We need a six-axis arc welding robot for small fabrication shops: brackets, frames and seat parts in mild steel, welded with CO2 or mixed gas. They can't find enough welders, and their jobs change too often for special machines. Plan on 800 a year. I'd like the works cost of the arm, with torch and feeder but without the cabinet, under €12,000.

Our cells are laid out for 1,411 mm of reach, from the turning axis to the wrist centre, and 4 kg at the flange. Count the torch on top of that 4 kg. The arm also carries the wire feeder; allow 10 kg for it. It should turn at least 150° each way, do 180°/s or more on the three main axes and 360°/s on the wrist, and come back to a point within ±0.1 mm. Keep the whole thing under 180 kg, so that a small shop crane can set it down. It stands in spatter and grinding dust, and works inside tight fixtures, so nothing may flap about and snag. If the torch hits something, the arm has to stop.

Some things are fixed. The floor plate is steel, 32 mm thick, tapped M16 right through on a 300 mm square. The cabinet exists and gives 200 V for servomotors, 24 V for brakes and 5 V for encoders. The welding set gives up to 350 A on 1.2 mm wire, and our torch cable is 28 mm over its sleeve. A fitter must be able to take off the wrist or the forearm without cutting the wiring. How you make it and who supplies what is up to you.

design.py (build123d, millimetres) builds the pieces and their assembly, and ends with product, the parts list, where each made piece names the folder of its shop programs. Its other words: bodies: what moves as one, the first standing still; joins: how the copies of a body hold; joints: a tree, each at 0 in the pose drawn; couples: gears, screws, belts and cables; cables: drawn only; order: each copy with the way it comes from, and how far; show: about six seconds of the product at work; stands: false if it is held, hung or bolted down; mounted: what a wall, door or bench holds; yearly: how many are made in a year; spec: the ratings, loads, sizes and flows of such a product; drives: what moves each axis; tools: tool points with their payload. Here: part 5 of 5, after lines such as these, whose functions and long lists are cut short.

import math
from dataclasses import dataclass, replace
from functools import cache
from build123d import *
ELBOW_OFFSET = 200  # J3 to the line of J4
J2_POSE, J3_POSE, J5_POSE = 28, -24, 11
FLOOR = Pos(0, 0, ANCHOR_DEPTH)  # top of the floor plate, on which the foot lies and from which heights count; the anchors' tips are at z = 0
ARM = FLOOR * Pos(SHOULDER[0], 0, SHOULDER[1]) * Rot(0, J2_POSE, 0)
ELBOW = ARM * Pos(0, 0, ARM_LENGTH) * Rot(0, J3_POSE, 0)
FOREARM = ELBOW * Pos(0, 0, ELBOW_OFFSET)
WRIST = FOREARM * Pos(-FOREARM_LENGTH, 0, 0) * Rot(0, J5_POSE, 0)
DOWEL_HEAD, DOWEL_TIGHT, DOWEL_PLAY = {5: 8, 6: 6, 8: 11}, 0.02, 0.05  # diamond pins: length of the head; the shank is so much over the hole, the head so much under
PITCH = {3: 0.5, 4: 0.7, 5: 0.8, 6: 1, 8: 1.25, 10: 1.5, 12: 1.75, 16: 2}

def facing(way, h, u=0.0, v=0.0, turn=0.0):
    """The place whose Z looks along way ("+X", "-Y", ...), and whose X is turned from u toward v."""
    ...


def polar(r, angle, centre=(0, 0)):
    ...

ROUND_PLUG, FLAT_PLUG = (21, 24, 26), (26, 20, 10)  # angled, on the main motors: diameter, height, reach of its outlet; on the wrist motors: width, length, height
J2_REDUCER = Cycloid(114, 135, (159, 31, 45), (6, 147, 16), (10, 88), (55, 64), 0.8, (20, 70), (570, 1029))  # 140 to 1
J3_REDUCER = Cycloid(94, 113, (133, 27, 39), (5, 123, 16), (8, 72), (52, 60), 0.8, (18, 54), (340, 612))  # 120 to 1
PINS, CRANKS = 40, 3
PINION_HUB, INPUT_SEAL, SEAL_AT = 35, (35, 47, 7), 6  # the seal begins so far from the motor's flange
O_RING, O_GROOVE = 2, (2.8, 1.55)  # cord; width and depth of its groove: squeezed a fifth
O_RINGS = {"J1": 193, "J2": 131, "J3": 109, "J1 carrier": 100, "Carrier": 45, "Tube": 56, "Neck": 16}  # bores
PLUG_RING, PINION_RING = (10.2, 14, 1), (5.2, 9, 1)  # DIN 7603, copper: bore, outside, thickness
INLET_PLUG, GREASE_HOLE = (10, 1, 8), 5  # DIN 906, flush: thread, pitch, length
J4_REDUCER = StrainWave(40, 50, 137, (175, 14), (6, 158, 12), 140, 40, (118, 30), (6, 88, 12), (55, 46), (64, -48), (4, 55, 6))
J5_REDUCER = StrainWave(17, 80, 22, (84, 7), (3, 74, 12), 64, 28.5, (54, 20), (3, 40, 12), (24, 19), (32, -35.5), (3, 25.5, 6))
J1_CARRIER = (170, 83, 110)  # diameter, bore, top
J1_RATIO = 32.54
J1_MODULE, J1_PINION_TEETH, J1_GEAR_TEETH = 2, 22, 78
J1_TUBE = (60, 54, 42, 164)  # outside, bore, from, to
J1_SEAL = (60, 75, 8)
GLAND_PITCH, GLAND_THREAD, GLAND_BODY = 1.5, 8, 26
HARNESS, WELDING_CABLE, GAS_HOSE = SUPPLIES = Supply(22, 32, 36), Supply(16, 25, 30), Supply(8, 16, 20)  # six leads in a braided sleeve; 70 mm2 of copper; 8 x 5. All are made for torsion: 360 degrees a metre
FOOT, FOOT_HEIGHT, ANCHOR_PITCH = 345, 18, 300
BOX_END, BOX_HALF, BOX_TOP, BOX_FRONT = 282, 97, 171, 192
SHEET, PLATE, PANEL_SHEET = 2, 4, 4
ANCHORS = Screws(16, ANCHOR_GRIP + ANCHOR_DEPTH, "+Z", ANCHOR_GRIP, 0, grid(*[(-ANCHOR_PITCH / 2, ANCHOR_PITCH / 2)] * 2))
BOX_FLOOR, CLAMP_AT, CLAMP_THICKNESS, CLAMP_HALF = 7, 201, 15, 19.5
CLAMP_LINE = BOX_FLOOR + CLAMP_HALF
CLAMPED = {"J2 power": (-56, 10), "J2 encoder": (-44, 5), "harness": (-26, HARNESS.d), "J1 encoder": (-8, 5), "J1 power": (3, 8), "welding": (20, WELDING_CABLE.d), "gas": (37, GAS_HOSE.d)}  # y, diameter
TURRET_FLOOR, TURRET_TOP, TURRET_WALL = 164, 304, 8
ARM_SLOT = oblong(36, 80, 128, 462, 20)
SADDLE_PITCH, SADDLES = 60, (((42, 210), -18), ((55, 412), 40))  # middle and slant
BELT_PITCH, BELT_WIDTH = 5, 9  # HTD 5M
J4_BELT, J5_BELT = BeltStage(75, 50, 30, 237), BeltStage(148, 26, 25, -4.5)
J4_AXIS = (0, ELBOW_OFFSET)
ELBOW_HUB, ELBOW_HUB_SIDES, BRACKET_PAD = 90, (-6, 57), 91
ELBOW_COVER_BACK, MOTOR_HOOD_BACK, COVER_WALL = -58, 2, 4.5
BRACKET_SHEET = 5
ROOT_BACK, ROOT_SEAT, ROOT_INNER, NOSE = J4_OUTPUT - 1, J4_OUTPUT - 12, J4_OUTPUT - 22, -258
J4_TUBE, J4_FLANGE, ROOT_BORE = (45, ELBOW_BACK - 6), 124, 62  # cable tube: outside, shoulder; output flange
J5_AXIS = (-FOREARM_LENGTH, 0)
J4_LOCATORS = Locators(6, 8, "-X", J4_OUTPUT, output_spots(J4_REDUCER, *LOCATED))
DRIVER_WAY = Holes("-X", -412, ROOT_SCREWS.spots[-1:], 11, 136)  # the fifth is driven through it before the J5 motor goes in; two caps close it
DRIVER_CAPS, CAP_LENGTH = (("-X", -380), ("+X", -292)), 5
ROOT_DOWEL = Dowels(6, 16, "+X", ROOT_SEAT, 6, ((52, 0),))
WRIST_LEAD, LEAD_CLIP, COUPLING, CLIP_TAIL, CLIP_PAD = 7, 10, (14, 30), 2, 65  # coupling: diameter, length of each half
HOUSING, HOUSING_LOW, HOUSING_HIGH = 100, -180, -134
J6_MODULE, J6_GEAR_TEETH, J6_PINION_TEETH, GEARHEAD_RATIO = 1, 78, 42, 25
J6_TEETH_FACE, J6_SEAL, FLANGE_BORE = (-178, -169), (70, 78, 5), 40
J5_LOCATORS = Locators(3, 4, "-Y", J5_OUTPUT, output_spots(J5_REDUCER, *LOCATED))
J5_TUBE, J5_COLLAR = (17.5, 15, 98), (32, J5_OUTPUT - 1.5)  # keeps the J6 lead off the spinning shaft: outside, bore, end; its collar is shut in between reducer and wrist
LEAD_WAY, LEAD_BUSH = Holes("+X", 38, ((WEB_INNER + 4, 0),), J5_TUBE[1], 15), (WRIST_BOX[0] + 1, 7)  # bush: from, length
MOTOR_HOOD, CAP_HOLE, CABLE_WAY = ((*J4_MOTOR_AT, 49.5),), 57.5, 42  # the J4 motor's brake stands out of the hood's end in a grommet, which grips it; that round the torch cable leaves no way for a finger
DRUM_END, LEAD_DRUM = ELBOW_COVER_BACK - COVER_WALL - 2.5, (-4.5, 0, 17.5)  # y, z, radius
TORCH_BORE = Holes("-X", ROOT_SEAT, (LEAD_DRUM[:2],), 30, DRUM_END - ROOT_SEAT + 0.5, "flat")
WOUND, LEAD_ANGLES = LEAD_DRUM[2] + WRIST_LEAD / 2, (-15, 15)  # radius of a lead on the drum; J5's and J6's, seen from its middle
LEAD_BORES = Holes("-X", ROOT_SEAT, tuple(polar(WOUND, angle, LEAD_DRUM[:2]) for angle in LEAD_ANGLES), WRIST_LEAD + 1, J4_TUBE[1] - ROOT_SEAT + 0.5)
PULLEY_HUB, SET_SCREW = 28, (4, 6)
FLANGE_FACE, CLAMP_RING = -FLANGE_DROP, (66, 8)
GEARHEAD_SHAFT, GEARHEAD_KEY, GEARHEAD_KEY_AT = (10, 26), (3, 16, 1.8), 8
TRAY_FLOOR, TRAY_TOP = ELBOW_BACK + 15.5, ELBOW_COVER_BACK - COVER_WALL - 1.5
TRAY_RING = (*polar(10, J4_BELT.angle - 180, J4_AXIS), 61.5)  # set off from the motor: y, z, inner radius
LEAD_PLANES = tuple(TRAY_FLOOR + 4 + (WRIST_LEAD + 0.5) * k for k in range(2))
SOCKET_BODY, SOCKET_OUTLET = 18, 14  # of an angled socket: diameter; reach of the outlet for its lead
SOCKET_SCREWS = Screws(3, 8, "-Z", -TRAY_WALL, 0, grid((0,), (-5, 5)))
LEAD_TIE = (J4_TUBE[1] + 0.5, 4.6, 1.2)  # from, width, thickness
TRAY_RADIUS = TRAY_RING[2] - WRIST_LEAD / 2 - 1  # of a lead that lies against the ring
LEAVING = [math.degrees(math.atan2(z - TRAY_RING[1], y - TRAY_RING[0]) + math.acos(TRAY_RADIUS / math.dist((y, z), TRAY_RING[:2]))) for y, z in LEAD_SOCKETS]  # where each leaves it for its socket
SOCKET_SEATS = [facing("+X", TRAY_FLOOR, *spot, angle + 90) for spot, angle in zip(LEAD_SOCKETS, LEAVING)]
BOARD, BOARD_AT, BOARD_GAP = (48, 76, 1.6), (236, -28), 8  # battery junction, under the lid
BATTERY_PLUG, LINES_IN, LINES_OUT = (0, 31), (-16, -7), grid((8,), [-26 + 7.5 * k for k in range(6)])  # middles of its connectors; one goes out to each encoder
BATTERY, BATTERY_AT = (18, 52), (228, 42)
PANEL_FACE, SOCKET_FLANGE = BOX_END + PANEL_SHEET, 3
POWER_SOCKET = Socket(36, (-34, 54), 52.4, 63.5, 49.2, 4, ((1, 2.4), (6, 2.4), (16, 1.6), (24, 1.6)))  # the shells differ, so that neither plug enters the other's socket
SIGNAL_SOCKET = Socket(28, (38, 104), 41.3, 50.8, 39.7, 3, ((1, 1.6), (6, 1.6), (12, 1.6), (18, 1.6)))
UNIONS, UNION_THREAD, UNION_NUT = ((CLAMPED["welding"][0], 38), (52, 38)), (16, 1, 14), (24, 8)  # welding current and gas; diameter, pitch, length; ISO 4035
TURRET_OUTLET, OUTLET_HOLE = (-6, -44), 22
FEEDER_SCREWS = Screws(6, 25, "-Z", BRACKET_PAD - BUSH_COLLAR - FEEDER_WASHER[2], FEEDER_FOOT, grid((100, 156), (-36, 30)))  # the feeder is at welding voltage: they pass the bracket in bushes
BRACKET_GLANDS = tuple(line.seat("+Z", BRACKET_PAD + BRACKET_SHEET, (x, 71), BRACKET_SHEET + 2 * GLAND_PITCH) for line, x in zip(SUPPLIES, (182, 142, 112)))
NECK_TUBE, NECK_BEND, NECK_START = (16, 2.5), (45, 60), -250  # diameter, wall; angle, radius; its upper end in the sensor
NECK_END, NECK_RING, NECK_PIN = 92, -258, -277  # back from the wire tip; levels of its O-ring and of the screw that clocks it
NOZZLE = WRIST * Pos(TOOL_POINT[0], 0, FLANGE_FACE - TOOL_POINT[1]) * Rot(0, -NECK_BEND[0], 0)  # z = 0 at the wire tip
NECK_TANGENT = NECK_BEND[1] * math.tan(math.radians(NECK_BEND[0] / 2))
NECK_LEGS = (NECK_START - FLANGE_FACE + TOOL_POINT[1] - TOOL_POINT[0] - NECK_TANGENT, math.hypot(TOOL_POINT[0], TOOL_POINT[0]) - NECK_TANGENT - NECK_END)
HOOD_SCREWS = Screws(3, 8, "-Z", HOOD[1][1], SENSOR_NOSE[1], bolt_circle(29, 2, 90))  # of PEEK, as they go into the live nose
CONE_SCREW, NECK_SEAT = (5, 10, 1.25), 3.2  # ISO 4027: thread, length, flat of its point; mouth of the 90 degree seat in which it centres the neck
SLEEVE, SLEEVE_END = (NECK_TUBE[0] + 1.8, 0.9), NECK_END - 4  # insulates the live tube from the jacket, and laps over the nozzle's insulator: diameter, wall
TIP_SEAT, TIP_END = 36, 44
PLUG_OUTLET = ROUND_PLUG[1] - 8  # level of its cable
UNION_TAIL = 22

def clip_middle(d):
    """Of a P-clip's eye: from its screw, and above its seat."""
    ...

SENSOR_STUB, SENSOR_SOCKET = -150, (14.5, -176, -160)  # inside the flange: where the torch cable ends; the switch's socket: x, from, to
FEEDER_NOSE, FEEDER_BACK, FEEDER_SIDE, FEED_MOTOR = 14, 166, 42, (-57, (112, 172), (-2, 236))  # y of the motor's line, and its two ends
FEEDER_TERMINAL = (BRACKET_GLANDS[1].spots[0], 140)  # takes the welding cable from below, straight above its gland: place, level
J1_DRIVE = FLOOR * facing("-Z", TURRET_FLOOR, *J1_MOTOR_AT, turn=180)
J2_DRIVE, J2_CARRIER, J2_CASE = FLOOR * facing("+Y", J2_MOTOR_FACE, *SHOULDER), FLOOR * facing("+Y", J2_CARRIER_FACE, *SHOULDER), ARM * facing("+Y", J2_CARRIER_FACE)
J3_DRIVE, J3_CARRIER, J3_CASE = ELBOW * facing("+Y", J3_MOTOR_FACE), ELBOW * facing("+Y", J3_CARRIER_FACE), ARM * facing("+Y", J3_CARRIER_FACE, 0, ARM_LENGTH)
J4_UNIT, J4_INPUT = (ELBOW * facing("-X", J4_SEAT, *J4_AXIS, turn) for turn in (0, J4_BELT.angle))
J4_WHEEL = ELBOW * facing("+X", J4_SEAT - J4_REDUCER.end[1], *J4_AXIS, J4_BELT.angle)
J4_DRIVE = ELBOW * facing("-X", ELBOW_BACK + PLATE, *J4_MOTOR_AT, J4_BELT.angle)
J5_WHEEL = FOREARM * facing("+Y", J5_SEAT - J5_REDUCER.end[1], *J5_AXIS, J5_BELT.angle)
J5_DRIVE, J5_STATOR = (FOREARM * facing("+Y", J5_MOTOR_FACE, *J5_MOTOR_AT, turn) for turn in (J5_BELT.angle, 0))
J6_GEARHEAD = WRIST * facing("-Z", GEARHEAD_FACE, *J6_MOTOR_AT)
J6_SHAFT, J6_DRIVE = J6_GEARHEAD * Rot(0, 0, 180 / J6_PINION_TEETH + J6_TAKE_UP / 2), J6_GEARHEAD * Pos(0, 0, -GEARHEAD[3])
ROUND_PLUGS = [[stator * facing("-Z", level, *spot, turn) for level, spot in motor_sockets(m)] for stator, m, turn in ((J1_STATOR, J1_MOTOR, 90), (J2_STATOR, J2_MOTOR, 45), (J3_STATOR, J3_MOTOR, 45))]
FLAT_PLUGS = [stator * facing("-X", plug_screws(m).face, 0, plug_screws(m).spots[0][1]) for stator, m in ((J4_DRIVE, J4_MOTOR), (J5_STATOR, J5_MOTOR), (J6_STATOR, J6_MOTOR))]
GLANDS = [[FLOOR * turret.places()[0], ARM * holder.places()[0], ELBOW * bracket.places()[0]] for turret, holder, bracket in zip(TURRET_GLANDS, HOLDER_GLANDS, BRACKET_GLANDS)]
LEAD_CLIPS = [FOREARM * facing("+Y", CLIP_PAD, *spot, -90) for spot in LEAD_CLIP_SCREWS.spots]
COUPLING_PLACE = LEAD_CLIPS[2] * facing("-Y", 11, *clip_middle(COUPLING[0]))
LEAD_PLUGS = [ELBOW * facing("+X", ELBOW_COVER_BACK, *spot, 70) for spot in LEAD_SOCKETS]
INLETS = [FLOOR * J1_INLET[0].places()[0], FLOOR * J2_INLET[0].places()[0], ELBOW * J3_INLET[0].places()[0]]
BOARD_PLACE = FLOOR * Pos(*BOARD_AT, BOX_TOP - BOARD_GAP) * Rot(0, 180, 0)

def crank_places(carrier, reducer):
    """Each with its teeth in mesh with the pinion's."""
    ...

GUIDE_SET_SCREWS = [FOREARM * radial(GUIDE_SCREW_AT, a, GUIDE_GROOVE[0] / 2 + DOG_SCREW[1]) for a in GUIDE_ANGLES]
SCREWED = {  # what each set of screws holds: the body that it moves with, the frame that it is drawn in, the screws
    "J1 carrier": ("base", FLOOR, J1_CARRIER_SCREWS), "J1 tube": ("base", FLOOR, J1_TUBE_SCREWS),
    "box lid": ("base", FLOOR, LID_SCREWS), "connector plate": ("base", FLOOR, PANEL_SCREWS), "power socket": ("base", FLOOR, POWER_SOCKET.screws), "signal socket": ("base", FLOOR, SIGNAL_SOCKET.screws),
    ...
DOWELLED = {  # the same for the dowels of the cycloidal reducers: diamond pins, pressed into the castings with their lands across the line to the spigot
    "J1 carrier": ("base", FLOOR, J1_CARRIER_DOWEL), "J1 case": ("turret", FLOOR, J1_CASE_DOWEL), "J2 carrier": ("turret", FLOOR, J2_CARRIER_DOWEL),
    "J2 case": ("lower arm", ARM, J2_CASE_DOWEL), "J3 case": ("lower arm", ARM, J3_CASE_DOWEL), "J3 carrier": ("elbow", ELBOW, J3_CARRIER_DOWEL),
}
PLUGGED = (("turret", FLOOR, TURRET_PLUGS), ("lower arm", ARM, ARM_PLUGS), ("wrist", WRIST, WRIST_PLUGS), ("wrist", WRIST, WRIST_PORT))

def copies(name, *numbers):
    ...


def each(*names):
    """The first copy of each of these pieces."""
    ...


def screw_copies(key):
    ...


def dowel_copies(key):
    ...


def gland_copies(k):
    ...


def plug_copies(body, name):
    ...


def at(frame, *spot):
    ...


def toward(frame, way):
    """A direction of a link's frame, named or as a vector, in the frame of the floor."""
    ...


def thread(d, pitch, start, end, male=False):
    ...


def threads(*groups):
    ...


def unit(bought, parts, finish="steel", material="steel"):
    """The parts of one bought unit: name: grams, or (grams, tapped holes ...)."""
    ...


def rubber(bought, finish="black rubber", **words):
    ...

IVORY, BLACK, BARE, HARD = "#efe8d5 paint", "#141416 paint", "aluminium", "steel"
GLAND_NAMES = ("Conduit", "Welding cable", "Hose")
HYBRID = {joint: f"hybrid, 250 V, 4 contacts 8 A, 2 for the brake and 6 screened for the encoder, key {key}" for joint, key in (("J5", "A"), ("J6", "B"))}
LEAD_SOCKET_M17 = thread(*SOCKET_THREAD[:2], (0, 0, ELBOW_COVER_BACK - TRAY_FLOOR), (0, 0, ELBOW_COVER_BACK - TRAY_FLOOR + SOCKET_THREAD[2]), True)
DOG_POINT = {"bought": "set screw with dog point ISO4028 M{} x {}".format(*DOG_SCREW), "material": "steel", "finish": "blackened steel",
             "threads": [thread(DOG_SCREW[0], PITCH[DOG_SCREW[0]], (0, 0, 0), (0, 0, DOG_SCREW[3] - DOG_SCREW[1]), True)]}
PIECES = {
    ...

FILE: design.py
    **{f"{joint} lead socket": {"bought": f"angled socket M17 x 1, {rating}", "material": "PA6", "finish": "black plastic", "grams": 20, "threads": [LEAD_SOCKET_M17, *threads(SOCKET_SCREWS.tapped())]} for joint, rating in HYBRID.items()},
    **unit(f"keyed push-pull coupling, {COUPLING[0]} mm, screened, 12 contacts 250 V 5 A", {"Coupling socket": 15, "Coupling plug": 15}, "nickel", "brass"),
    **unit("flat hybrid plug for a servomotor, 250 V 15 A, with brake and encoder contacts", {"Hybrid plug": 10}, "black plastic", "PA6"),
    **unit(f"P-clip {LEAD_CLIP} mm, M4", {"Lead clip": 1}, "white plastic", "PA6"), **unit(f"P-clip {COUPLING[0]} mm, M4", {"Coupling clip": 1}, "white plastic", "PA6"),
    **unit(f"cable tie {LEAD_TIE[1]} x 200", {"Lead tie": 1}, "white plastic", "PA6"), "Lead bush": rubber(f"slit cable bush for a {WRIST_LEAD} mm lead in a {LEAD_WAY.d} mm hole"),
    "Access cap": rubber(f"blanking plug for an {DRIVER_WAY.d} mm hole", "#efe8d5 rubber"),
    **unit("lithium thionyl chloride battery 3.6 V 3.6 Ah, with lead and plug", {"Battery": 26}, "purple plastic"),
    **unit(f"P-clip {BATTERY[0]} mm, M5", {"Battery clip": 2}, "white plastic", "PA6"),
    **unit("gas orifice for a 350 A torch", {"Gas orifice": 4}, "white plastic", "ceramic"),
    **{name: {"bought": bought, "finish": finish, "material": material, "grams": 45, "threads": [thread(*UNION_THREAD[:2], (0, 0, 0), (0, 0, -UNION_THREAD[2]), True)]}
       for name, bought, material, finish in (("Welding current terminal", "bulkhead terminal M16 x 1, 350 A, copper stud in an insulating body", "PA6-GF30", "black plastic"),
                                              ("Gas union", f"bulkhead union M16 x 1, push-in, for {GAS_HOSE.d} mm gas hose", "brass", "brass"))},
    "Bulkhead nut": {"bought": "ISO4035 M{}x{}".format(*UNION_THREAD)},
    "Neck sleeve": {"bought": f"insulating sleeve {NECK_TUBE[0]} x {SLEEVE[1]}, silicone on glass braid", "material": "silicone", "finish": "white rubber", "grams": 15},
    **{name: {"bought": f"flat sealing ring DIN 7603 {int(d)} x {od} x {t}, copper", "material": "copper", "finish": "copper"} for name, (d, od, t) in (("Plug ring", PLUG_RING), ("Pinion ring", PINION_RING))},
    **{f"{joint} belt": {"bought": f"timing belt HTD {stage.teeth * BELT_PITCH}-5M-{BELT_WIDTH}", "material": "rubber CR", "finish": "black rubber"} for joint, stage in (("J4", J4_BELT), ("J5", J5_BELT))},
    **{name: rubber("rotary shaft seal {} x {} x {}, type A".format(*size)) for name, size in (("J1 tube seal", J1_SEAL), ("Input seal", INPUT_SEAL))},
    "Flange seal": rubber("rotary shaft seal {} x {} x {}, slim, without spring".format(*J6_SEAL)),
    **{f"{seat} O-ring": rubber(f"O-ring {bore} x {O_RING}") for seat, bore in O_RINGS.items()},
    "Turret grommet": rubber(f"grommet for a {OUTLET_HOLE} mm hole in {SHEET} mm sheet"),
    "Feeder cap": rubber("push-on cap for a 20 mm round, 15 long, silicone", material="silicone"),
    **{name: rubber(f"grommet for a {hole} mm hole in a {COVER_WALL} mm wall") for name, hole in (("Elbow grommet", CAP_HOLE), ("Cable way grommet", CABLE_WAY))},
    "Buffer": rubber("rubber buffer 30 x 20, one stud M8 x 10", "#8a8420 rubber", threads=[thread(8, PITCH[8], (0, 0, 0), (0, 0, -10), True)]),
    "Screw plug": {"bought": "screw plug DIN908 M10x1", "material": "steel", "finish": "#6e5c22 paint", "threads": [thread(10, 1, (0, 0, 0), (0, 0, -8), True)]},
    "Inlet plug": {"bought": "taper screw plug DIN906 M{}x{}".format(*INLET_PLUG), "material": "steel", "finish": "zinc steel", "threads": [thread(*INLET_PLUG[:2], (0, 0, 0), (0, 0, -INLET_PLUG[2]), True)]},
    "Hood screw": {"bought": f"insulating socket head screw M{HOOD_SCREWS.d} x {HOOD_SCREWS.length}, PEEK", "material": "PEEK", "finish": "black plastic", "grams": 0.2,
                   "threads": [thread(HOOD_SCREWS.d, PITCH[HOOD_SCREWS.d], (0, 0, 0), (0, 0, -HOOD_SCREWS.length), True)]},
    "Spacer": {"bought": f"hexagon standoff M3 x {BOARD_GAP}, tapped through", "material": "brass", "finish": "brass", "threads": [thread(3, PITCH[3], (0, 0, 0), (0, 0, BOARD_GAP))]},
    "Motor key": {"bought": "parallel key DIN6885 A 6 x 6 x 20", "material": "steel C45", "finish": HARD}, "Gearhead key": {"bought": "parallel key DIN6885 A 3 x 3 x 16", "material": "steel C45", "finish": HARD},
    "Insulating dowel": {"bought": "ceramic dowel pin 4 x 14", "material": "ceramic", "finish": "white plastic", "grams": 1},
    **{name: {"bought": f"large washer ISO7093 M{d}", "material": "steel", "finish": "zinc steel"} for name, d in (("End washer", 4), ("Feeder washer", FEEDER_SCREWS.d))},
    "Floor anchor": {"bought": f"ISO4762 M{ANCHORS.d}x{ANCHORS.length}", "finish": "blackened steel"},
    **{f"{name} gland": {"bought": f"split cable gland M{line.thread} x {GLAND_PITCH} for {line.d} mm", "material": "PA6", "finish": "black plastic",
                         "threads": [thread(line.thread, GLAND_PITCH, (0, 0, 0), (0, 0, -GLAND_THREAD), True)]} for name, line in zip(GLAND_NAMES, SUPPLIES)},
    "Anchor washer": {"bought": "ISO7089 M16", "finish": "blackened steel"}, "Earth washer": {"bought": "ISO7089 M10"}, "Nut": {"bought": "ISO4032 M5"},
    "Pulley set screw": {"bought": "ISO4026 M{}x{}".format(*SET_SCREW)}, "Guide set screw": DOG_POINT,
    "Neck clamp screw": {"bought": "set screw with cone point ISO4027 M{} x {}".format(*CONE_SCREW), "material": "steel", "finish": "blackened steel",
                         "threads": [thread(CONE_SCREW[0], PITCH[CONE_SCREW[0]], (0, 0, 0), (0, 0, 2 - CONE_SCREW[1]), True)]},
    **{f"{joint} locating pin": {"bought": f"locating pin with threaded shank, {p.d} g6 x {p.d}, M{p.thread} x {p.thread + 1}, hardened, hexagon socket", "material": "alloy steel", "finish": "bright steel",
                                 "threads": [thread(p.thread, PITCH[p.thread], (0, 0, 0), (0, 0, -p.thread - 1), True)]} for joint, p in (("J4", J4_LOCATORS), ("J5", J5_LOCATORS))},
    **{f"Dowel {s.d}x{s.length}": {"bought": f"diamond dowel pin, hardened and ground, press shank {s.d} r6 x {s.length - DOWEL_HEAD[s.d]}, head {s.d - DOWEL_PLAY:g} x {DOWEL_HEAD[s.d]}", "material": "alloy steel",
                                   "finish": "bright steel"} for _, _, s in DOWELLED.values()},
    "Root dowel": {"bought": f"ISO2338 {ROOT_DOWEL.d}x{ROOT_DOWEL.length}"},
    **{f"Screw M{s.d}x{s.length}": {"bought": f"ISO4762 M{s.d}x{s.length}", "finish": "blackened steel"} for _, _, s in SCREWED.values()},
}


def stator(prefix):
    return each(*[f"{prefix} {part}" for part in ("stator", "brake", "encoder")])


def round_plugs(k):
    return [f"Power plug-{k}", f"Encoder plug-{k}"]


BODIES = {
    "base": each("Base"),
    "turret": [*each("Turret", "J1 reducer case", "J1 O-ring", "J1 tube seal", "J1 stop pin", "Turret cover", "Turret grommet", "Input seal", "J2 reducer carrier", "Carrier O-ring"),
               *copies("Buffer", 1, 3), "Inlet plug-2", *gland_copies(1), *stator("J1 motor"), *stator("J2 motor"), *round_plugs(1), *round_plugs(2)],
    "lower arm": [*each("Lower arm", "J2 reducer case", "J2 O-ring", "J3 reducer case", "J3 O-ring", "Arm cover", "Supply holder"), *copies("Harness saddle", 1, 2), "Buffer-2", *gland_copies(2)],
    "elbow": [*each("Elbow housing", "Elbow cover", "Elbow grommet", "Cable way grommet", "J3 reducer carrier", "J4 reducer housing", "J4 belt", "J4 motor plate", "Hybrid plug", "Feeder bracket", "Feeder insulator",
                    "Wire feeder body", "Wire feeder gearbox"), "Input seal-2", "Carrier O-ring-2", *copies("Feeder bush", 1, 2, 3, 4), *copies("Feeder washer", 1, 2, 3, 4), *copies("Feeder cap", 1, 2, 3, 4), *stator("J3 motor"), *stator("J4 motor"),
              *round_plugs(3), *gland_copies(3), "Inlet plug-3", *each("Lead tray", "J5 lead socket", "J6 lead socket", "J5 lead plug", "J6 lead plug")],
    "forearm": [*each("Forearm", "Forearm cover", "Nose guide", "J4 reducer output", "J4 output flange", "J4 cable tube", "J5 reducer housing", "J5 belt", "Motor plate", "Lead tie", "Coupling clip", "Coupling socket", "Coupling plug"),
                "Hybrid plug-2", "Root dowel-1", *copies("J4 locating pin", 1, 2), *copies("Guide set screw", 1, 2), *copies("Access cap", 1, 2), *copies("Lead clip", 1, 2), *stator("Wrist motor")],
    "wrist": [*each("Wrist body", "J5 reducer output", "J5 cable tube", "Lead bush", "Web cover", "Motor box cover", "Wrist guide", "J6 gearhead housing", "J6 bearing outer ring", "Outer ring clamp", "Gear cover", "Flange seal"),
              *stator("J6 motor"), "Hybrid plug-3", *copies("J5 locating pin", 1, 2)],
    "flange": [*each("Hollow flange", "J6 bearing inner ring", "Inner ring clamp", "Torch insulator", "Shock sensor", "Sensor boot", "Sensor hood", "Torch neck", "Neck O-ring", "Neck clamp screw", "Neck sleeve", "Neck jacket", "Tip holder",
                     "Nozzle seat", "Nozzle insulator", "Gas orifice", "Contact tip", "Gas nozzle"), *copies("Insulating dowel", 1, 2), *copies("Insulating bush", 1, 2, 3, 4), *copies("Hood screw", 1, 2)],
    "J1 input": each("J1 reducer input", "Centre gear"),
    **{f"J{k} rotor": [*each(f"J{k} motor rotor", f"J{k} pinion"), f"Motor key-{k}", *[f"Pinion ring-{k - 1}"] * (k > 1)] for k in (1, 2, 3)},
    **{f"{joint} crank {k}": copies(f"{joint} reducer crank", k) for joint in ("J2", "J3") for k in range(1, CRANKS + 1)},
    **{f"{joint} input": each(f"{joint} reducer input", f"{joint} input pulley") for joint in ("J4", "J5")},
    **{f"{joint} rotor": [f"{motor} rotor-1", f"{joint} motor pulley-1", f"Pulley set screw-{k}"] for k, joint, motor in ((1, "J4", "J4 motor"), (2, "J5", "Wrist motor"))},
    "J6 pinion": each("J6 gearhead output", "Gearhead key", "J6 pinion", "J6 pinion half", "End washer"), "J6 rotor": each("J6 motor rotor"),
}
BODIES = {body: names + plug_copies(body, "Plug ring") + plug_copies(body, "Screw plug") + [name for key, entry in SCREWED.items() if entry[0] == body for name in screw_copies(key)]
          + [name for key, entry in DOWELLED.items() if entry[0] == body for name in dowel_copies(key)] for body, names in BODIES.items()}


def hinge(name, on, frame, way="+Z", moves="", travel=()):
    return {"name": name, "type": "hinge", "on": on, "moves": moves or name, "at": at(frame, 0, 0, 0), "axis": toward(frame, way), **({"range": list(travel)} if travel else {})}


JOINTS = [  # the controller's limits, counted from the pose as drawn; J2, J3 and J5 are -155 to 90, -170 to 180 and -45 to 225 from an upright arm, a level forearm and a hanging flange
    hinge("J1", "base", FLOOR, "+Z", "turret", (-170, 170)),
    hinge("J2", "turret", ARM, "+Y", "lower arm", (-155 - J2_POSE, 90 - J2_POSE)),
    hinge("J3", "lower arm", ELBOW, "+Y", "elbow", (-170 - J3_POSE, 180 - J3_POSE)),
    hinge("J4", "elbow", FOREARM, "-X", "forearm", (-155, 155)),
    hinge("J5", "forearm", WRIST, "+Y", "wrist", (-45 - J5_POSE, 225 - J5_POSE)),
    hinge("J6", "wrist", WRIST, "-Z", "flange", (-205, 205)),
    hinge("J1 input", "turret", FLOOR), hinge("J1 rotor", "turret", J1_DRIVE, "-Z"), hinge("J2 rotor", "turret", J2_DRIVE), hinge("J3 rotor", "elbow", J3_DRIVE),
    *[hinge(f"J2 crank {k + 1}", "turret", place) for k, place in enumerate(crank_places(J2_CARRIER, J2_REDUCER))],
    *[hinge(f"J3 crank {k + 1}", "elbow", place) for k, place in enumerate(crank_places(J3_CARRIER, J3_REDUCER))],
    hinge("J4 input", "elbow", J4_INPUT), hinge("J4 rotor", "elbow", J4_DRIVE), hinge("J5 input", "forearm", J5_WHEEL), hinge("J5 rotor", "forearm", J5_DRIVE),
    hinge("J6 pinion", "wrist", J6_GEARHEAD), hinge("J6 rotor", "wrist", J6_DRIVE),
]


def couple(follows, drive, ratio, follower, driver, **words):
    return {"follows": follows, "drive": drive, "ratio": ratio, "between": [follower, driver], **words}


COUPLES = [
    couple("J1 input", "J1", -J1_RATIO, "J1 reducer input-1", "J1 reducer carrier-1", unit=True),
    couple("J1 rotor", "J1 input", -J1_GEAR_TEETH / J1_PINION_TEETH, "J1 pinion-1", "Centre gear-1"),
    *[couple(f"{joint} crank {k}", joint, way * PINS, f"{joint} reducer crank-{k}", f"{joint} reducer case-1", unit=True) for joint, way in (("J2", 1), ("J3", -1)) for k in range(1, CRANKS + 1)],
    *[couple(f"{joint} rotor", f"{joint} crank 1", -r.teeth[1] / r.teeth[0], f"{joint} pinion-1", f"{joint} reducer crank-1") for joint, r in (("J2", J2_REDUCER), ("J3", J3_REDUCER))],
    *[couple(f"{joint} input", joint, -w.ratio, f"{joint} reducer input-1", f"{joint} reducer output-1", unit=True) for joint, w in (("J4", J4_REDUCER), ("J5", J5_REDUCER))],
    *[{"follows": f"{joint} rotor", "drive": f"{joint} input", "between": each(f"{joint} motor pulley", f"{joint} input pulley"), "belt": f"{joint} belt-1"} for joint in ("J4", "J5")],
    couple("J6 pinion", "J6", -J6_GEAR_TEETH / J6_PINION_TEETH, "J6 pinion-1", "Hollow flange-1"),
    couple("J6 rotor", "J6 pinion", GEARHEAD_RATIO, "J6 motor rotor-1", "J6 gearhead output-1", unit=True),
]

# Rated torque is the motor's x ratio x efficiency; the peak is three times that, or what the reducer bears if that is less.
#   J1 3.82 N m x 115 x 0.75, J2 4.77 x 140 x 0.8, J3 2.15 x 120 x 0.8: 4,000 to 4,900 rpm of 5,000 at full speed
#   The strain wave units drag whatever their load, and that comes off first. J4's has non-contact seals on its input, which halve the drag to 0.7 N m. Its motor gives 1.91 N m up to 3,000 rpm
#   and 600 W beyond, so at full speed (0.98 N m x 50/30 x 0.97 - 0.7) x 50 x 0.85 = 37, of which 29 are used;
#   J5 (0.64 x 26/25 x 0.97 - 0.25) x 80 x 0.85 = 27, of which its unit bears 22: both 5,830 rpm of 6,000
#   J6 0.318 N m x 46 x 0.7: 4,640 rpm of 6,000
DRIVES = [{"joint": joint, "by": each(f"{motor} stator", f"{motor} rotor"), "rated": rated, "peak": peak, "speed": speed, "brake": True} for joint, motor, rated, peak, speed in (
    ("J1", "J1 motor", 330, 980, 210), ("J2", "J2 motor", 530, J2_REDUCER.torque[1], 210), ("J3", "J3 motor", 205, J3_REDUCER.torque[1], 210),
    ("J4", "J4 motor", 29, 87, 420), ("J5", "Wrist motor", J5_REDUCER.torque, 43, 420), ("J6", "J6 motor", 10, 25, 600))]


# ---------------------------------------------------------------- order of assembly
def put(names, frame=None, way="+Z", travel=0, **words):
    return {"put": names if isinstance(names, list) else each(names), **({"from": toward(frame, way), "travel": travel} if frame is not None else {}), **words}


def tighten(*keys, reach=20):
    return [put(screw_copies(key), SCREWED[key][1], SCREWED[key][2].way, SCREWED[key][2].length + reach) for key in keys]


def pin(*keys):
    return [put(dowel_copies(key), DOWELLED[key][1], DOWELLED[key][2].way, DOWELLED[key][2].length) for key in keys]


def group(name, steps, frame, way, travel):
    """Built on the bench, then fitted."""
    return [{"group": name, "steps": steps}, put([f"@{name}"], frame, way, travel)]


def plugs(body):
    places = [(frame, holes.way) for owner, frame, holes in PLUGGED if owner == body for _ in holes.spots]
    return [put([copy], *place, 30) for name in ("Plug ring", "Screw plug") for copy, place in zip(plug_copies(body, name), places)]


def inlet(k):
    return put([f"Inlet plug-{k}"], INLETS[k - 1], "+Z", 20)


def main_motor(k, drive):
    steps = [put([*stator(f"J{k} motor"), f"J{k} motor rotor-1"]), put([f"Motor key-{k}"], drive, "+X", 20), put(f"J{k} pinion", drive, "+Z", 40),
             *[put([f"Pinion ring-{k - 1}"], drive, "+Z", 20)] * (k > 1), *tighten(f"J{k} pinion")]
    return [*group(f"J{k} motor", steps, drive, "-Z", 180), *tighten(f"J{k} motor", reach=150), put(round_plugs(k), drive, "-Z", 30)]


def main_reducer(joint, k, carrier):
    steps = [put([*each(f"{joint} reducer carrier", f"{joint} reducer case"), *copies(f"{joint} reducer crank", 1, 2, 3)]), put(f"{joint} O-ring", carrier, "+Z", 30),
             put([f"Carrier O-ring-{k}"], carrier, "-Z", 20)]
    return [put([f"Input seal-{k}"], carrier, "-Z", 60), *pin(f"{joint} carrier"), *group(f"{joint} reducer", steps, carrier, "+Z", 80), *tighten(f"{joint} carrier")]


def wave_unit(joint):
    return each(*[f"{joint} reducer {part}" for part in ("housing", "output", "input")])


def flat_plug_steps(k):
    return [put([f"Hybrid plug-{k - 3}"], FLAT_PLUGS[k - 4], "+Z", 8), *tighten(f"J{k} plug")]


def belt_motor(k, motor, plate, drive, way):
    steps = [put([*stator(motor), f"{motor} rotor-1"]), put(plate, drive, "+Z", 30), *tighten(f"J{k} motor", reach=140), *flat_plug_steps(k) * (k != 4),
             put(f"J{k} motor pulley", drive, "+Z", 30), put([f"Pulley set screw-{k - 3}"], drive, "+X", 20)]
    return [*group(f"J{k} motor", steps, drive, way, 120), *tighten(f"J{k} plate"), put(f"J{k} belt", in_place="wound")]


def saddle_step(k):
    middle, slant = SADDLES[k]
    slot = (ARM_SLOT[0][0] + ARM_SLOT[1][0]) / 2
    return put([f"Harness saddle-{k + 1}"], path=[toward(ARM, (slot - middle[0], 8, 0)), toward(ARM, (0, 100, 0))],
               turn={"at": at(ARM, middle[0], 0, middle[1]), "axis": toward(ARM, "-Y"), "angle": math.copysign(90, slant) - slant})


BASE_STEPS = [
    put("Base"), *pin("J1 carrier"), *group("J1 tube", [put("J1 cable tube"), put("Tube O-ring", FLOOR, "-Z", 20), put(["J1 tube liner-1"], FLOOR, "-Z", 70), put(["J1 tube liner-2"], FLOOR, "+Z", 70)], FLOOR, "+Z", 140),
    *tighten("J1 tube"), inlet(1),
    *group("turret", [put("Turret"), put("J1 tube seal", FLOOR, "-Z", 80), put("J1 stop pin", FLOOR, "-Z", 60), inlet(2), *pin("J1 case"),
                      *group("J1 reducer", [put(each("J1 reducer carrier", "J1 reducer case", "J1 reducer input")), put("J1 O-ring", FLOOR, "+Z", 40),
                                           put("J1 carrier O-ring", FLOOR, "-Z", 20), put("Centre gear", FLOOR, "+Z", 20), *tighten("centre gear")], FLOOR, "-Z", 80),
                      *tighten("J1 case")], FLOOR, "+Z", 160),
    *tighten("J1 carrier")]
WRIST_STEPS = [
    put("Wrist body"), put("Inner ring clamp", WRIST, "-Z", 60), put(each("J6 bearing outer ring", "J6 bearing inner ring"), WRIST, "-Z", 50), put("Outer ring clamp", WRIST, "-Z", 40), *tighten("outer ring"),
    put([*stator("J6 motor"), *each("J6 motor rotor", "J6 gearhead housing", "J6 gearhead output")], path=[toward(WRIST, (0, 0, GEARHEAD_SHAFT[1] + 1)), toward(WRIST, (80, 0, 0))]), *tighten("gearhead"), *flat_plug_steps(6),
    put("Lead bush", path=[toward(WRIST, (9, 0, 0)), toward(WRIST, (70, -6, 0))]),
    put("Gearhead key", path=[toward(J6_SHAFT, (4, 0, 0)), toward(J6_SHAFT, (0, 0, 40))]), put("J6 pinion", WRIST, "-Z", 40), put("End washer", WRIST, "-Z", 20), *tighten("J6 pinion"),
    put("Hollow flange", WRIST, "-Z", 50), *tighten("inner ring"), put("J6 pinion half", WRIST, "-Z", 20), *tighten("pinion half"),
    *group("gear cover", [put("Gear cover"), put("Flange seal", WRIST, "+Z", 20)], WRIST, "-Z", 30), *tighten("gear cover"),
    put("Motor box cover", WRIST, "+X", 20), *tighten("motor box cover"), *plugs("wrist"), put("J5 cable tube", WRIST, "+Y", 20)]
TORCH_STEPS = [
    put("Torch neck"), put("Tip holder", NOZZLE, "-Z", 30), put("Neck sleeve", along="Torch neck-1"), put("Neck jacket", along="Neck sleeve-1"),  # all still straight; they are bent now
    put("Nozzle insulator", NOZZLE, "-Z", 80), put("Nozzle seat", NOZZLE, "-Z", 80), put("Gas orifice", NOZZLE, "-Z", 40),
    put("Contact tip", NOZZLE, "-Z", 20), put("Gas nozzle", NOZZLE, "-Z", 80)]
ORDER = [
    {"group": "base", "steps": BASE_STEPS}, put(["@base"]),
    put(copies("Anchor washer", 1, 2, 3, 4), FLOOR, "+Z", 20), put(copies("Floor anchor", 1, 2, 3, 4), FLOOR, "+Z", ANCHORS.length + 20), put("Index plate", FLOOR, "-X", 30), *tighten("index plate"),
    *main_motor(1, J1_DRIVE), *plugs("turret"), put(gland_copies(1), FLOOR, "+Y", 20),

    *main_reducer("J2", 1, J2_CARRIER), put("Buffer", FLOOR, "-X", 30), put(["Buffer-3"], FLOOR, "+Z", 30),
    *group("lower arm", [put("Lower arm"), saddle_step(0), saddle_step(1), *tighten("saddles"), put(["Buffer-2"], ARM, "-X", 40), *pin("J2 case", "J3 case")], ARM, "+Y", 80), *tighten("J2 case"), *main_motor(2, J2_DRIVE),
    *group("elbow", [put("Elbow housing"), inlet(3), *main_reducer("J3", 2, J3_CARRIER), *tighten("elbow blanks")], ELBOW, "-Y", 80), *tighten("J3 case"), *plugs("lower arm"), *main_motor(3, J3_DRIVE),
    *group("J4 reducer", [put(wave_unit("J4")), put("J4 input pulley", J4_WHEEL, "+Z", 20), *tighten("J4 pulley")], ELBOW, "-X", 100), *tighten("J4 unit"),
    *belt_motor(4, "J4 motor", "J4 motor plate", J4_DRIVE, "-Z"), put(copies("J4 locating pin", 1, 2), ELBOW, "-X", 20),
    put("J4 output flange", ELBOW, "-X", 20), put("Root dowel", ELBOW, "-X", 30), *tighten("J4 flange"),
    put("J4 cable tube", ELBOW, "-X", 160), *tighten("J4 tube"), put("Lead tie", in_place="tied"),
    *group("lead tray", [put("Lead tray"), put(each("J5 lead socket", "J6 lead socket"), ELBOW, "+X", 30), *tighten("J5 socket", "J6 socket")], ELBOW, "+X", 150), *tighten("lead tray"),
    *group("forearm", [put("Forearm"), put(wave_unit("J5"), FOREARM, "-Y", 60), *tighten("J5 unit"), put(copies("J5 locating pin", 1, 2), FOREARM, "-Y", 20),
                       put("J5 input pulley", J5_WHEEL, "+Z", 20), *tighten("J5 pulley")], FOREARM, "-X", 40),
    *tighten("forearm", reach=200), *[put([f"Access cap-{k + 1}"], FOREARM, way, 12) for k, (way, _) in enumerate(DRIVER_CAPS)],
    put(copies("Lead clip", 1, 2), FOREARM, "+Y", 30), *group("coupling", [put(each("Coupling socket", "Coupling plug")), put("Coupling clip", FOREARM, "+X", 30)], FOREARM, "+Y", 30), *tighten("lead clips"),
    *belt_motor(5, "Wrist motor", "Motor plate", J5_DRIVE, "+Z"),
    put("Nose guide", path=[toward(FOREARM, (-14.5, 0, 0)), toward(FOREARM, (0, -140, 0))]), *[put([f"Guide set screw-{k + 1}"], place, "+Z", 30) for k, place in enumerate(GUIDE_SET_SCREWS)],
    *group("wrist", WRIST_STEPS, WRIST, "-Y", 100), *tighten("wrist"), put("Web cover", WRIST, "-Y", 20), *tighten("web cover"), put("Wrist guide", WRIST, "-Y", 80), *tighten("wrist guide"),
    put("Forearm cover", FOREARM, "+Y", 40), *tighten("forearm cover"),
    *group("elbow cover", [put("Elbow cover"), put(each("Elbow grommet", "Cable way grommet"), ELBOW, "+X", 20)], ELBOW, "+X", 150), *tighten("elbow cover"),
    *flat_plug_steps(4), put(each("J5 lead plug", "J6 lead plug"), ELBOW, "+X", 30),
    put("Arm cover", ARM, "+Y", 20), *tighten("arm cover"), put("Supply holder", ARM, "+Y", 20), *tighten("supply holder"), put(gland_copies(2), ARM, "+Y", 20),
    *group("turret cover", [put("Turret cover"), put("Turret grommet", FLOOR, "+Z", 20)], FLOOR, "+Z", 20), *tighten("turret cover"),
    *[put([half], path=[[0, 0, 20], [20, 10, 0], [0, 0, 160]]) for half in copies("Line clamp", 1, 2)], *tighten("line clamp", reach=140),
    *group("connector plate", [put("Connector plate"), put(each("Power socket", "Harness socket"), FLOOR, "+X", 30), *tighten("power socket", "signal socket"), put(each("Welding current terminal", "Gas union"), FLOOR, "+X", 30),
                               put(copies("Bulkhead nut", 1, 2), FLOOR, "-X", 30)], FLOOR, "+X", 40),
    *tighten("connector plate"), put("Earth washer", FLOOR, "-Y", 20), *tighten("earth"),
    *group("box lid", [put("Box lid"), *tighten("spacers"), put(copies("Spacer", 1, 2, 3, 4), FLOOR, "-Z", 20), put("Battery board", FLOOR, "-Z", 20), *tighten("board", "battery clip"),
                       put("Battery clip", FLOOR, "-Z", 20), put("Nut", FLOOR, "-Z", 20), put("Battery", FLOOR, "+Y", 60)], FLOOR, "+Z", 50), *tighten("box lid"),
    put("Feeder bracket", ELBOW, "+Z", 40), *tighten("bracket"), put(gland_copies(3), ELBOW, "+Z", 20), put("Feeder insulator", ELBOW, "+Z", 20), put(each("Wire feeder body", "Wire feeder gearbox"), ELBOW, "+Z", 160),
    *[put(copies(name, 1, 2, 3, 4), ELBOW, "-Z", 20) for name in ("Feeder bush", "Feeder washer")], *tighten("feeder"), put(copies("Feeder cap", 1, 2, 3, 4), ELBOW, "-Z", 20),
    put(copies("Insulating dowel", 1, 2), WRIST, "-Z", 20), put("Torch insulator", WRIST, "-Z", 20), put("Shock sensor", WRIST, "-Z", 60), put("Neck O-ring", WRIST, "-Z", 40), put(copies("Insulating bush", 1, 2, 3, 4), WRIST, "-Z", 60), *tighten("sensor"),
    put("Sensor boot", WRIST, "-Z", 120), put("Sensor hood", WRIST, "-Z", 80), put(copies("Hood screw", 1, 2), WRIST, "-Z", 20),
    *group("torch", TORCH_STEPS, WRIST, "-Z", 60), put("Neck clamp screw", WRIST, "-Y", 30), *tighten("neck"),
]


# ---------------------------------------------------------------- cables
FRAMES = {"base": FLOOR, "turret": FLOOR, "lower arm": ARM, "elbow": ELBOW, "forearm": FOREARM, "wrist": WRIST, "flange": WRIST}
BEND_STEP = math.radians(22.5)
SOCKET_BACK, UNION_BACK = PANEL_FACE - 16, PANEL_FACE - UNION_TAIL
BATTERY_LINE = BOX_TOP - 1 - BATTERY[0] / 2
SLEEVE_BEND = 70  # radius of the harness over the feeder's bracket
SLEEVE_FOOT = facing("+X", CLAMP_AT + CLAMP_THICKNESS + 2, CLAMPED["harness"][0], CLAMP_LINE)  # the two ends of its sleeve
SLEEVE_TOP = BRACKET_GLANDS[0].places()[0] * Pos(0, 0, GLAND_BODY + SLEEVE_BEND) * Rot(0, -90, 0) * Pos(0, 0, SLEEVE_BEND)
J1_WAYS = {  # each line's place in the tube; the x to which it keeps the clamp's line; its corner under the deck; the levels of its corners under and over the tube
    "harness": ((-13.5, -3.5), 186, (66, -10, 12), 2, 178),
    "welding": ((-7, 15.5), 161, (66, 10, 13), -12, 174),
    "gas": ((7, 17), 148, (65, 45, 10), 9, 226),
    "J1 power": ((3.5, 9), 149, (65, 1, 23), 18, 176),
    "J1 encoder": ((22, -1.5), 151, (52, -2, 35), 14, 259),
    "J2 power": ((0, -20), 148, (48, -47, 11), 5, 210),
    "J2 encoder": ((16.5, -4), 151, (58, -39, 26), 17, 197),
}
SPIRAL_TURNS, SPIRAL_STEP = 2, 24  # of a lead in the tray; degrees from corner to corner
OFF_DRUM = ((0, 100, 30), (-1, 62, 27.5), (5.5, 28, 22.5), (16, 0, WOUND))  # from the spiral into its bore: how far short of its plane, angle from the bore, radius


def run(body, *corners):
    """A stretch of cable that is drawn in the frame of one link: from corner to corner, each rounded as widely as its two legs allow."""
    spots = [Vector(corner) for corner in corners]
    legs = [b - a for a, b in zip(spots, spots[1:])]
    ways = [leg.normalized() for leg in legs]
    turns = [0, *[math.radians(angle) * (angle > 0.05) for angle in map(Vector.get_angle, ways, ways[1:])], 0]
    radii = [(leg.length - 0.2) / max(math.tan(a / 2) + math.tan(b / 2), 0.001) for leg, a, b in zip(legs, turns, turns[1:])]
    stations = [(spots[0], ways[0])]
    for corner, way, onward, turn, r in zip(spots[1:], ways, ways[1:], turns[1:], map(min, radii, radii[1:])):
        start, steps = corner - way * r * math.tan(turn / 2), math.ceil(turn / BEND_STEP)
        inward = (onward - way * onward.dot(way)).normalized() if turn else way
        for angle in (turn * k / max(steps, 1) for k in range(steps + 1)):
            stations.append((start + (way * math.sin(angle) + inward * (1 - math.cos(angle))) * r, way * math.cos(angle) + inward * math.sin(angle)))
    return [[body, at(FRAMES[body], *spot), toward(FRAMES[body], way)] for spot, way in [*stations, (spots[-1], ways[-1])]]


def cable(d, *runs, finish="black rubber"):
    return {"d": d, "finish": finish, "through": [station for stations in runs for station in stations]}


def held(body, place, *spots):
    """Corners that are given in the frame of a gland, plug or clip."""
    return [at(FRAMES[body].inverse() * place, *spot) for spot in spots]


def gripped(k, n, inside, outside):
    """Through gland n of supply line k, from its thread to its nut; the next corners lie so far off on its axis."""
    return held(("turret", "lower arm", "elbow")[n], GLANDS[k][n], *[(0, 0, h) for h in (-GLAND_THREAD - inside, -GLAND_THREAD, GLAND_BODY, GLAND_BODY + outside)])


def to_round_plug(body, plug, reach):
    return held(body, plug, *[(ROUND_PLUG[2] + x, 0, PLUG_OUTLET) for x in (reach, 0)])


def to_flat_plug(body, k, side, reach):
    """side: 1 from the motor's rear, -1 from its flange, 0 from beside it."""
    width, length, height = FLAT_PLUG
    return held(body, FLAT_PLUGS[k - 4], *[(0, side * (length / 2 + s), height / 2) if side else (-width / 2 - s, 0, height / 2) for s in (reach, 0)])


def from_socket(socket, aside, above, reach):
    return [(SOCKET_BACK - x, socket.spot[0] + aside, socket.spot[1] + above) for x in (0, reach)]


def from_union(k, reach):
    return [(UNION_BACK - x, *UNIONS[k]) for x in (0, reach)]


def from_board(header, reach, aside=0):
    return held("base", BOARD_PLACE, *[(header[0] + aside, header[1], BOARD[2] + h) for h in (0, reach)])


def from_battery(side, reach):
    return [(BATTERY_AT[0], BATTERY_AT[1] + side * (BATTERY[1] / 2 + y), BATTERY_LINE) for y in (0, reach)]


def from_sleeve(end, angle, reach, r=7):
    """One of the harness's leads, from its place in the sleeve's end."""
    return [at(end, *polar(r, angle), h) for h in (0, reach)]


def from_coupling(side, reach):
    return held("forearm", COUPLING_PLACE, *[(0, 0, side * (COUPLING[1] + h)) for h in (0, reach)])


def through_clip(k, before, after):
    aside, above = clip_middle(LEAD_CLIP)
    return held("forearm", LEAD_CLIPS[k], *[(aside, y, above) for y in (-before, 0, after)])


def up_j1(name, box, reach, *turret):
    """From its corners in the box, and one so far behind the clamp; through the clamp, under the deck and up the J1 tube; on to its corners in the turret."""
    (spot, leaves, via, low, high), behind = J1_WAYS[name], CLAMP_AT + CLAMP_THICKNESS
    clamp = [(x, CLAMPED[name][0], CLAMP_LINE) for x in (behind + reach, behind, CLAMP_AT, leaves)]
    return run("base", *box, *clamp, via, (*spot, low), (*spot, J1_CARRIER[2])) + run("turret", (*spot, J1_TUBE[3]), (*spot, high), *turret)


def through_lid(aside, below, above):
    return [(TURRET_OUTLET[0] + aside, TURRET_OUTLET[1], TURRET_TOP + h) for h in (-below, -2, SHEET + 3, above)]


def over_saddles(x, y, low, high):
    return [(x, y, z) for z in (low, 240, 360, high)]


def through_j4(k, reach, *onward):
    """From its socket into the tray, round in a spiral that winds up and unwinds as J4 turns, along its own bore of the tube and out through the window of the nose."""
    plane, ring, (_, off, inner) = LEAD_PLANES[k], (TRAY_RING[0], TRAY_RING[1] - ELBOW_OFFSET), OFF_DRUM[0]
    first, last = LEAD_ANGLES[k] - off, LEAVING[k] - 360 * SPIRAL_TURNS + SPIRAL_STEP / 2
    steps = round((first - last) / SPIRAL_STEP)
    spiral = [(plane, *polar(inner + (TRAY_RADIUS + 1 - inner) * share ** 2, first + (last - first) * share, [a + (b - a) * share ** 2 for a, b in zip(LEAD_DRUM, ring)]))
              for share in (n / steps for n in range(steps - 1, 0, -1))]
    stations = run("forearm", *held("forearm", ELBOW * SOCKET_SEATS[k], *[(SOCKET_OUTLET + x, 0, plane - TRAY_FLOOR) for x in (0, reach)]), *spiral,
                   *[(plane - short, *polar(r, LEAD_ANGLES[k] - angle, LEAD_DRUM[:2])) for short, angle, r in OFF_DRUM],
                   *[(x, *LEAD_BORES.spots[k]) for x in (J4_TUBE[1], ROOT_SEAT, ROOT_SEAT - 22)], *onward)
    return [["elbow", *station[1:]] for station in stations[:steps]] + stations[steps + 1:]  # its outer part stays with the tray


def on_wire(back):
    """On the torch's last straight, so far back from the wire tip."""
    return held("flange", NOZZLE, (0, 0, back))[0]


# Rails, all from the cabinet and the welding supply, which are left out; the stop buttons and the shock sensor open the cabinet's two-channel circuit, which cuts the 200 V and the brakes' 24 V.
#   200 V three-phase, six servo amplifiers -> power socket. On its 23 A contacts, each by a lead of its own: J1 (800 W; 5.5 A, 17 A while speeding up) and J2 (1,000 W; 7 A, 21 A).
#     On its 13 A contacts, through the harness: J3 (450 W; 3.5 A, 10.5 A) by its power lead; J4 (600 W; 4.2 A, 12.6 A), J5 (200 W; 1.6 A, 5 A) and J6 (100 W; 1 A, 3 A) by their hybrid leads.
#     The leads of J5 and J6 part at their plugs on the elbow cover, and J6's again at its coupling in the forearm
#   24 V, 3 A: brake outputs -> power socket -> the power and hybrid leads -> six brakes
#   5 V, 1.5 A: encoder inputs -> signal socket -> battery board (3.6 V back-up) -> a header and a screened lead for each of the six encoders; those of J4, J5 and J6 run on in the hybrid leads
#   screens: each lead's on a pin of its header -> the board's screen plane -> signal socket -> earthed in the cabinet
#   24 V, 4 A: feed control and stop input -> signal socket -> control lead in the harness -> feed motor and gas valve, and on through the torch cable and its tail to the shock sensor's socket
#   36 V, 350 A: terminal -> welding cable, 70 mm2 -> feeder -> torch cable -> sensor's clamp -> neck -> contact tip; the current returns through the work
#   shielding gas: union -> gas hose -> feeder's valve -> torch cable -> neck -> nozzle
#   earth: the earth screw on the base, and an earth core in each motor's lead; feeder and torch are insulated from the arm, and boot, hood and sleeve cover the torch
# No bend is tighter than three diameters. Free lengths: at J1 490 or more from the clamp to the turret's glands and plugs, which is 350 degrees a metre; at J2 570 or more from the glands to the
# saddle, of which its range takes 500; at J3 430, 570 and 505 from gland to gland, of which it takes 360, 360 and 480; at J5 690 of torch cable from the tube to the sensor, of which it takes 670.
CABLES = [
    # torch cable: it bows out past the open side of the J6 motor's box
    cable(28, run("elbow", (FEEDER_NOSE, *J4_AXIS), (0, *J4_AXIS)),
          run("forearm", *[(x, *TORCH_BORE.spots[0]) for x in (ELBOW_COVER_BACK + 3, ROOT_SEAT, ROOT_SEAT - 17)], (-406, -18, 67), (-608, -111, 79), (-646, -86, 40)),
          run("wrist", (-10, -15, -80), (0, 0, -104), (0, 0, HOUSING_HIGH)), run("flange", (0, 0, SENSOR_STUB + 5), (0, 0, SENSOR_STUB))),
    # its coiled liner, on through the neck to the contact tip; the welding wire; its tail to the shock sensor's switch
    cable(4, run("flange", *[(0, 0, z) for z in (SENSOR_STUB, NECK_START - NECK_LEGS[0], NECK_START - NECK_LEGS[0] - NECK_TANGENT)], on_wire(NECK_END + NECK_LEGS[1]), on_wire(TIP_END)), finish="steel"),
    cable(1.2, run("flange", on_wire(TIP_END), on_wire(0)), finish="copper"),
    cable(3, run("flange", (SENSOR_SOCKET[0] - 3, 0, SENSOR_STUB + 6), (SENSOR_SOCKET[0], 0, SENSOR_STUB + 1), (SENSOR_SOCKET[0], 0, SENSOR_SOCKET[2]))),
    # harness, welding cable and gas hose: out of the turret, past J2 in a free loop, up the lower arm over its saddles, in through the holder, and in a free loop to the feeder's bracket
    cable(HARNESS.d, up_j1("harness", [], 2, (-32, -12, 228), (-67, 25, 253), *gripped(0, 0, 21, 10)),
          run("lower arm", (130, 295, 9), (56, 311, 86), *over_saddles(48, 132, 158, 401), (78, 261, 479), *gripped(0, 1, 2, 73)[::-1]),
          run("elbow", (90, 12, 49), (91, -79, 35), (252, -5, -75), (202, 75, 32), *gripped(0, 2, 18, SLEEVE_BEND), SLEEVE_TOP.position)),
    cable(WELDING_CABLE.d, up_j1("welding", from_union(0, 12.5), 12.5, (-4, 7, 199), (-27, 6, 267), *gripped(1, 0, 7, 10)),
          run("lower arm", (149, 307, 33), (72, 289, 85), *over_saddles(69, 126, 176, 417), (63, 228, 485), *gripped(1, 1, 2, 71)[::-1]),
          run("elbow", (105, 1, -30), (116, -65, -44), (263, -47, -71), (205, 79, -44), *gripped(1, 2, 24, 10), (*FEEDER_TERMINAL[0], FEEDER_TERMINAL[1]))),
    cable(GAS_HOSE.d, up_j1("gas", from_union(1, 13), 13, (17, 3, 256), (2, 37, 287), *gripped(2, 0, 15, 10)),
          run("lower arm", (173, 316, 29), (77, 256, 115), *over_saddles(70, 141, 187, 400), (78, 223, 482), *gripped(2, 1, 2, 54)[::-1]),
          run("elbow", (101, 30, -51), (111, -42, -47), (217, 23, -20), (135, 76, -2), *gripped(2, 2, 49, 28), (BRACKET_GLANDS[2].spots[0][0], FEEDER_SIDE, 150)), finish="green rubber"),
    # into the harness: the power and brake cores of J3 to J6; feed control and shock sensor; the encoder leads of J3 to J6
    cable(12, run("base", *from_socket(POWER_SOCKET, 0, -17, 10), *from_sleeve(SLEEVE_FOOT, 230, 14, 4)[::-1])),
    cable(6, run("base", *from_socket(SIGNAL_SOCKET, 0, -8, 20), (250, -14, 66), *from_sleeve(SLEEVE_FOOT, 345, 20)[::-1])),
    *[cable(4, run("base", *from_board(header, 46), *from_sleeve(SLEEVE_FOOT, 150 - 37 * k, 21)[::-1])) for k, header in enumerate(LINES_OUT[1:-1])],
    # to the board: the encoder lines, and the battery's two leads
    cable(6, run("base", *from_socket(SIGNAL_SOCKET, 0, 8, 21), *from_board(LINES_IN, 44)[::-1])),
    cable(1.5, run("base", *from_battery(-1, 5), (225, 6, 146), *from_board(BATTERY_PLUG, 16, 1)[::-1]), finish="red rubber"),
    cable(1.5, run("base", *from_battery(1, 6), (231, 72, 149), *from_board(BATTERY_PLUG, 18, -1)[::-1])),
    # power and encoder of J1, J2 and J3
    cable(8, up_j1("J1 power", from_socket(POWER_SOCKET, 18, -8, 14), 14, (23, -28, 232), (5, -55, 303), *to_round_plug("turret", ROUND_PLUGS[0][0], 41))),
    cable(5, up_j1("J1 encoder", from_board(LINES_OUT[-1], 40), 20, (-47, 28, 245), *to_round_plug("turret", ROUND_PLUGS[0][1], 9))),
    cable(10, up_j1("J2 power", from_socket(POWER_SOCKET, -17, -8, 14), 14, (19, -69, 254), *through_lid(-3, 17, 44), (-104, -130, 341), *to_round_plug("turret", ROUND_PLUGS[1][0], 15))),
    cable(5, up_j1("J2 encoder", from_board(LINES_OUT[0], 40), 20, (43, -74, 258), *through_lid(5, 21, 46), (-70, -130, 346), *to_round_plug("turret", ROUND_PLUGS[1][1], 10))),
    cable(8, run("elbow", *from_sleeve(SLEEVE_TOP, 180, 54), (31, 31, 140), (16, -13, 109), (79, -13, 85), (92, -67, 42), *to_round_plug("elbow", ROUND_PLUGS[2][0], 17))),
    cable(5, run("elbow", *from_sleeve(SLEEVE_TOP, 240, 64), (29, 51, 175), (31, -13, 121), (62, -25, 80), (85, -91, 74), *to_round_plug("elbow", ROUND_PLUGS[2][1], 26))),
    # out of the harness to the feeder, the J4 motor, and the plugs of J5 and J6
    cable(6, run("elbow", *from_sleeve(SLEEVE_TOP, 300, 30), (82, FEEDER_SIDE, 195.5))),
    cable(WRIST_LEAD, run("elbow", *from_sleeve(SLEEVE_TOP, 120, 97), (0, 61, 147), *to_flat_plug("elbow", 4, 0, 33))),
    cable(WRIST_LEAD, run("elbow", *from_sleeve(SLEEVE_TOP, 60, 64), *to_round_plug("elbow", LEAD_PLUGS[0], 47))),
    cable(WRIST_LEAD, run("elbow", *from_sleeve(SLEEVE_TOP, 0, 49), *to_round_plug("elbow", LEAD_PLUGS[1], 40))),
    # from their sockets to the J5 motor, and to J6's coupling; from there to the J6 motor
    cable(WRIST_LEAD, through_j4(0, 33, (-232, 69, -3), (-300, 69, 29), (-373, 69, 34), (-393, 69, -4), *to_flat_plug("forearm", 5, -1, 24))),
    cable(WRIST_LEAD, through_j4(1, 30, (-232, 71, 8), *from_coupling(1, 30)[::-1])),
    cable(WRIST_LEAD, run("forearm", *from_coupling(-1, 20), *through_clip(0, 20, 23), *through_clip(1, 23, 37), (-605, 122, -1), (J5_AXIS[0] - 3, 123, 0), (J5_AXIS[0] - 3, J5_TUBE[2] - 4, 0)),
          run("wrist", (-4, LEAD_WAY.spots[0][0] + 22, 0), *[(x, *LEAD_WAY.spots[0]) for x in (-4, sum(LEAD_BUSH), sum(LEAD_BUSH) + 17)], *to_flat_plug("wrist", 6, 1, 31))),
]

product = {
    "name": "Six-axis arc welding robot",
    "yearly": 800,
    "pieces": PIECES,
    "bodies": BODIES,
    "joins": [["J1 tube seal-1", "Turret-1", "press"], ["Input seal-1", "Turret-1", "press"], ["Input seal-2", "Elbow housing-1", "press"], ["Flange seal-1", "Gear cover-1", "press"],
              ["Battery-1", "Battery clip-1", "clamp"], ["Shock sensor-1", "Torch neck-1", "clamp"], ["Nozzle seat-1", "Neck jacket-1", "crimp"],
              ["J1 stop pin-1", "Turret-1", "press"], *[[liner, "J1 cable tube-1", "snap"] for liner in copies("J1 tube liner", 1, 2)], ["Lead bush-1", "Wrist body-1", "press"],
              ["Lead tie-1", "J4 cable tube-1", "tie"], ["Coupling socket-1", "Coupling clip-1", "clamp"], ["Sensor boot-1", "Shock sensor-1", "snap"],
              *[[f"Feeder cap-{k}", f"Feeder bush-{k}", "press"] for k in range(1, 5)],
              *[[*dowel_copies(key), seat, "press"] for key, seat in zip(DOWELLED, each("Base", "Turret", "Turret", "Lower arm", "Lower arm", "Elbow housing"))],
              *[[cap, "Forearm-1", "press"] for cap in copies("Access cap", 1, 2)], ["Tip holder-1", "Torch neck-1", "solder"]],  # a silver braze, by torch
    "joints": JOINTS,
    "couples": COUPLES,
    "drives": DRIVES,
    "tools": [{"on": "Hollow flange-1", "at": at(WRIST, 0, 0, FLANGE_FACE), "payload_kg": 4}],
    "cables": CABLES,
    "order": ORDER,
    "show": [
        {"move": {"J1": 35, "J2": -48, "J3": 30, "J5": 40}, "seconds": 1.3},
        {"move": {"J1": 35, "J2": -62, "J3": 22, "J4": 20, "J5": 62, "J6": -60}, "seconds": 0.8},
        {"move": {"J1": -20, "J2": -62, "J3": 22, "J4": -20, "J5": 62, "J6": 60}, "seconds": 2.2, "steady": True},
        {"move": {"J1": -30, "J2": -45, "J3": 10, "J4": -45, "J5": 45, "J6": 160}, "seconds": 1},
        {"move": {"J1": 0, "J2": 0, "J3": 0, "J4": 0, "J5": 0, "J6": 0}, "seconds": 1.2}],
    "stands": False,
    "mounted": ["Base-1", *copies("Floor anchor", 1, 2, 3, 4)],
    "spec": {"grams": 154000 + 1900 + 4500,  # arm, torch and feeder
             "mates": [["Base-1", f"holes {ANCHOR_PITCH}"], ["Floor anchor-1", f"M{ANCHORS.d}"]],  # the floor plate's tapped holes
             "loads": [{"on": "Gas nozzle-1", "newtons": 30, "way": toward(WRIST, "+Y"), "at": at(NOZZLE, 0, 0, 20)},  # at which the shock sensor trips
                       {"on": "Feeder bracket-1", "newtons": 100, "way": [0, 0, -1], "at": at(ELBOW, 128, 0, BRACKET_PAD + BRACKET_SHEET)}],  # the 10 kg that the upper arm may carry
             "flows": [{"of": "argon", "bar": 0.2, "in": at(WRIST, 0, 0, SENSOR_STUB - 3), "out": at(NOZZLE, 5.5, 0, 18), "bore": 1}]},
}
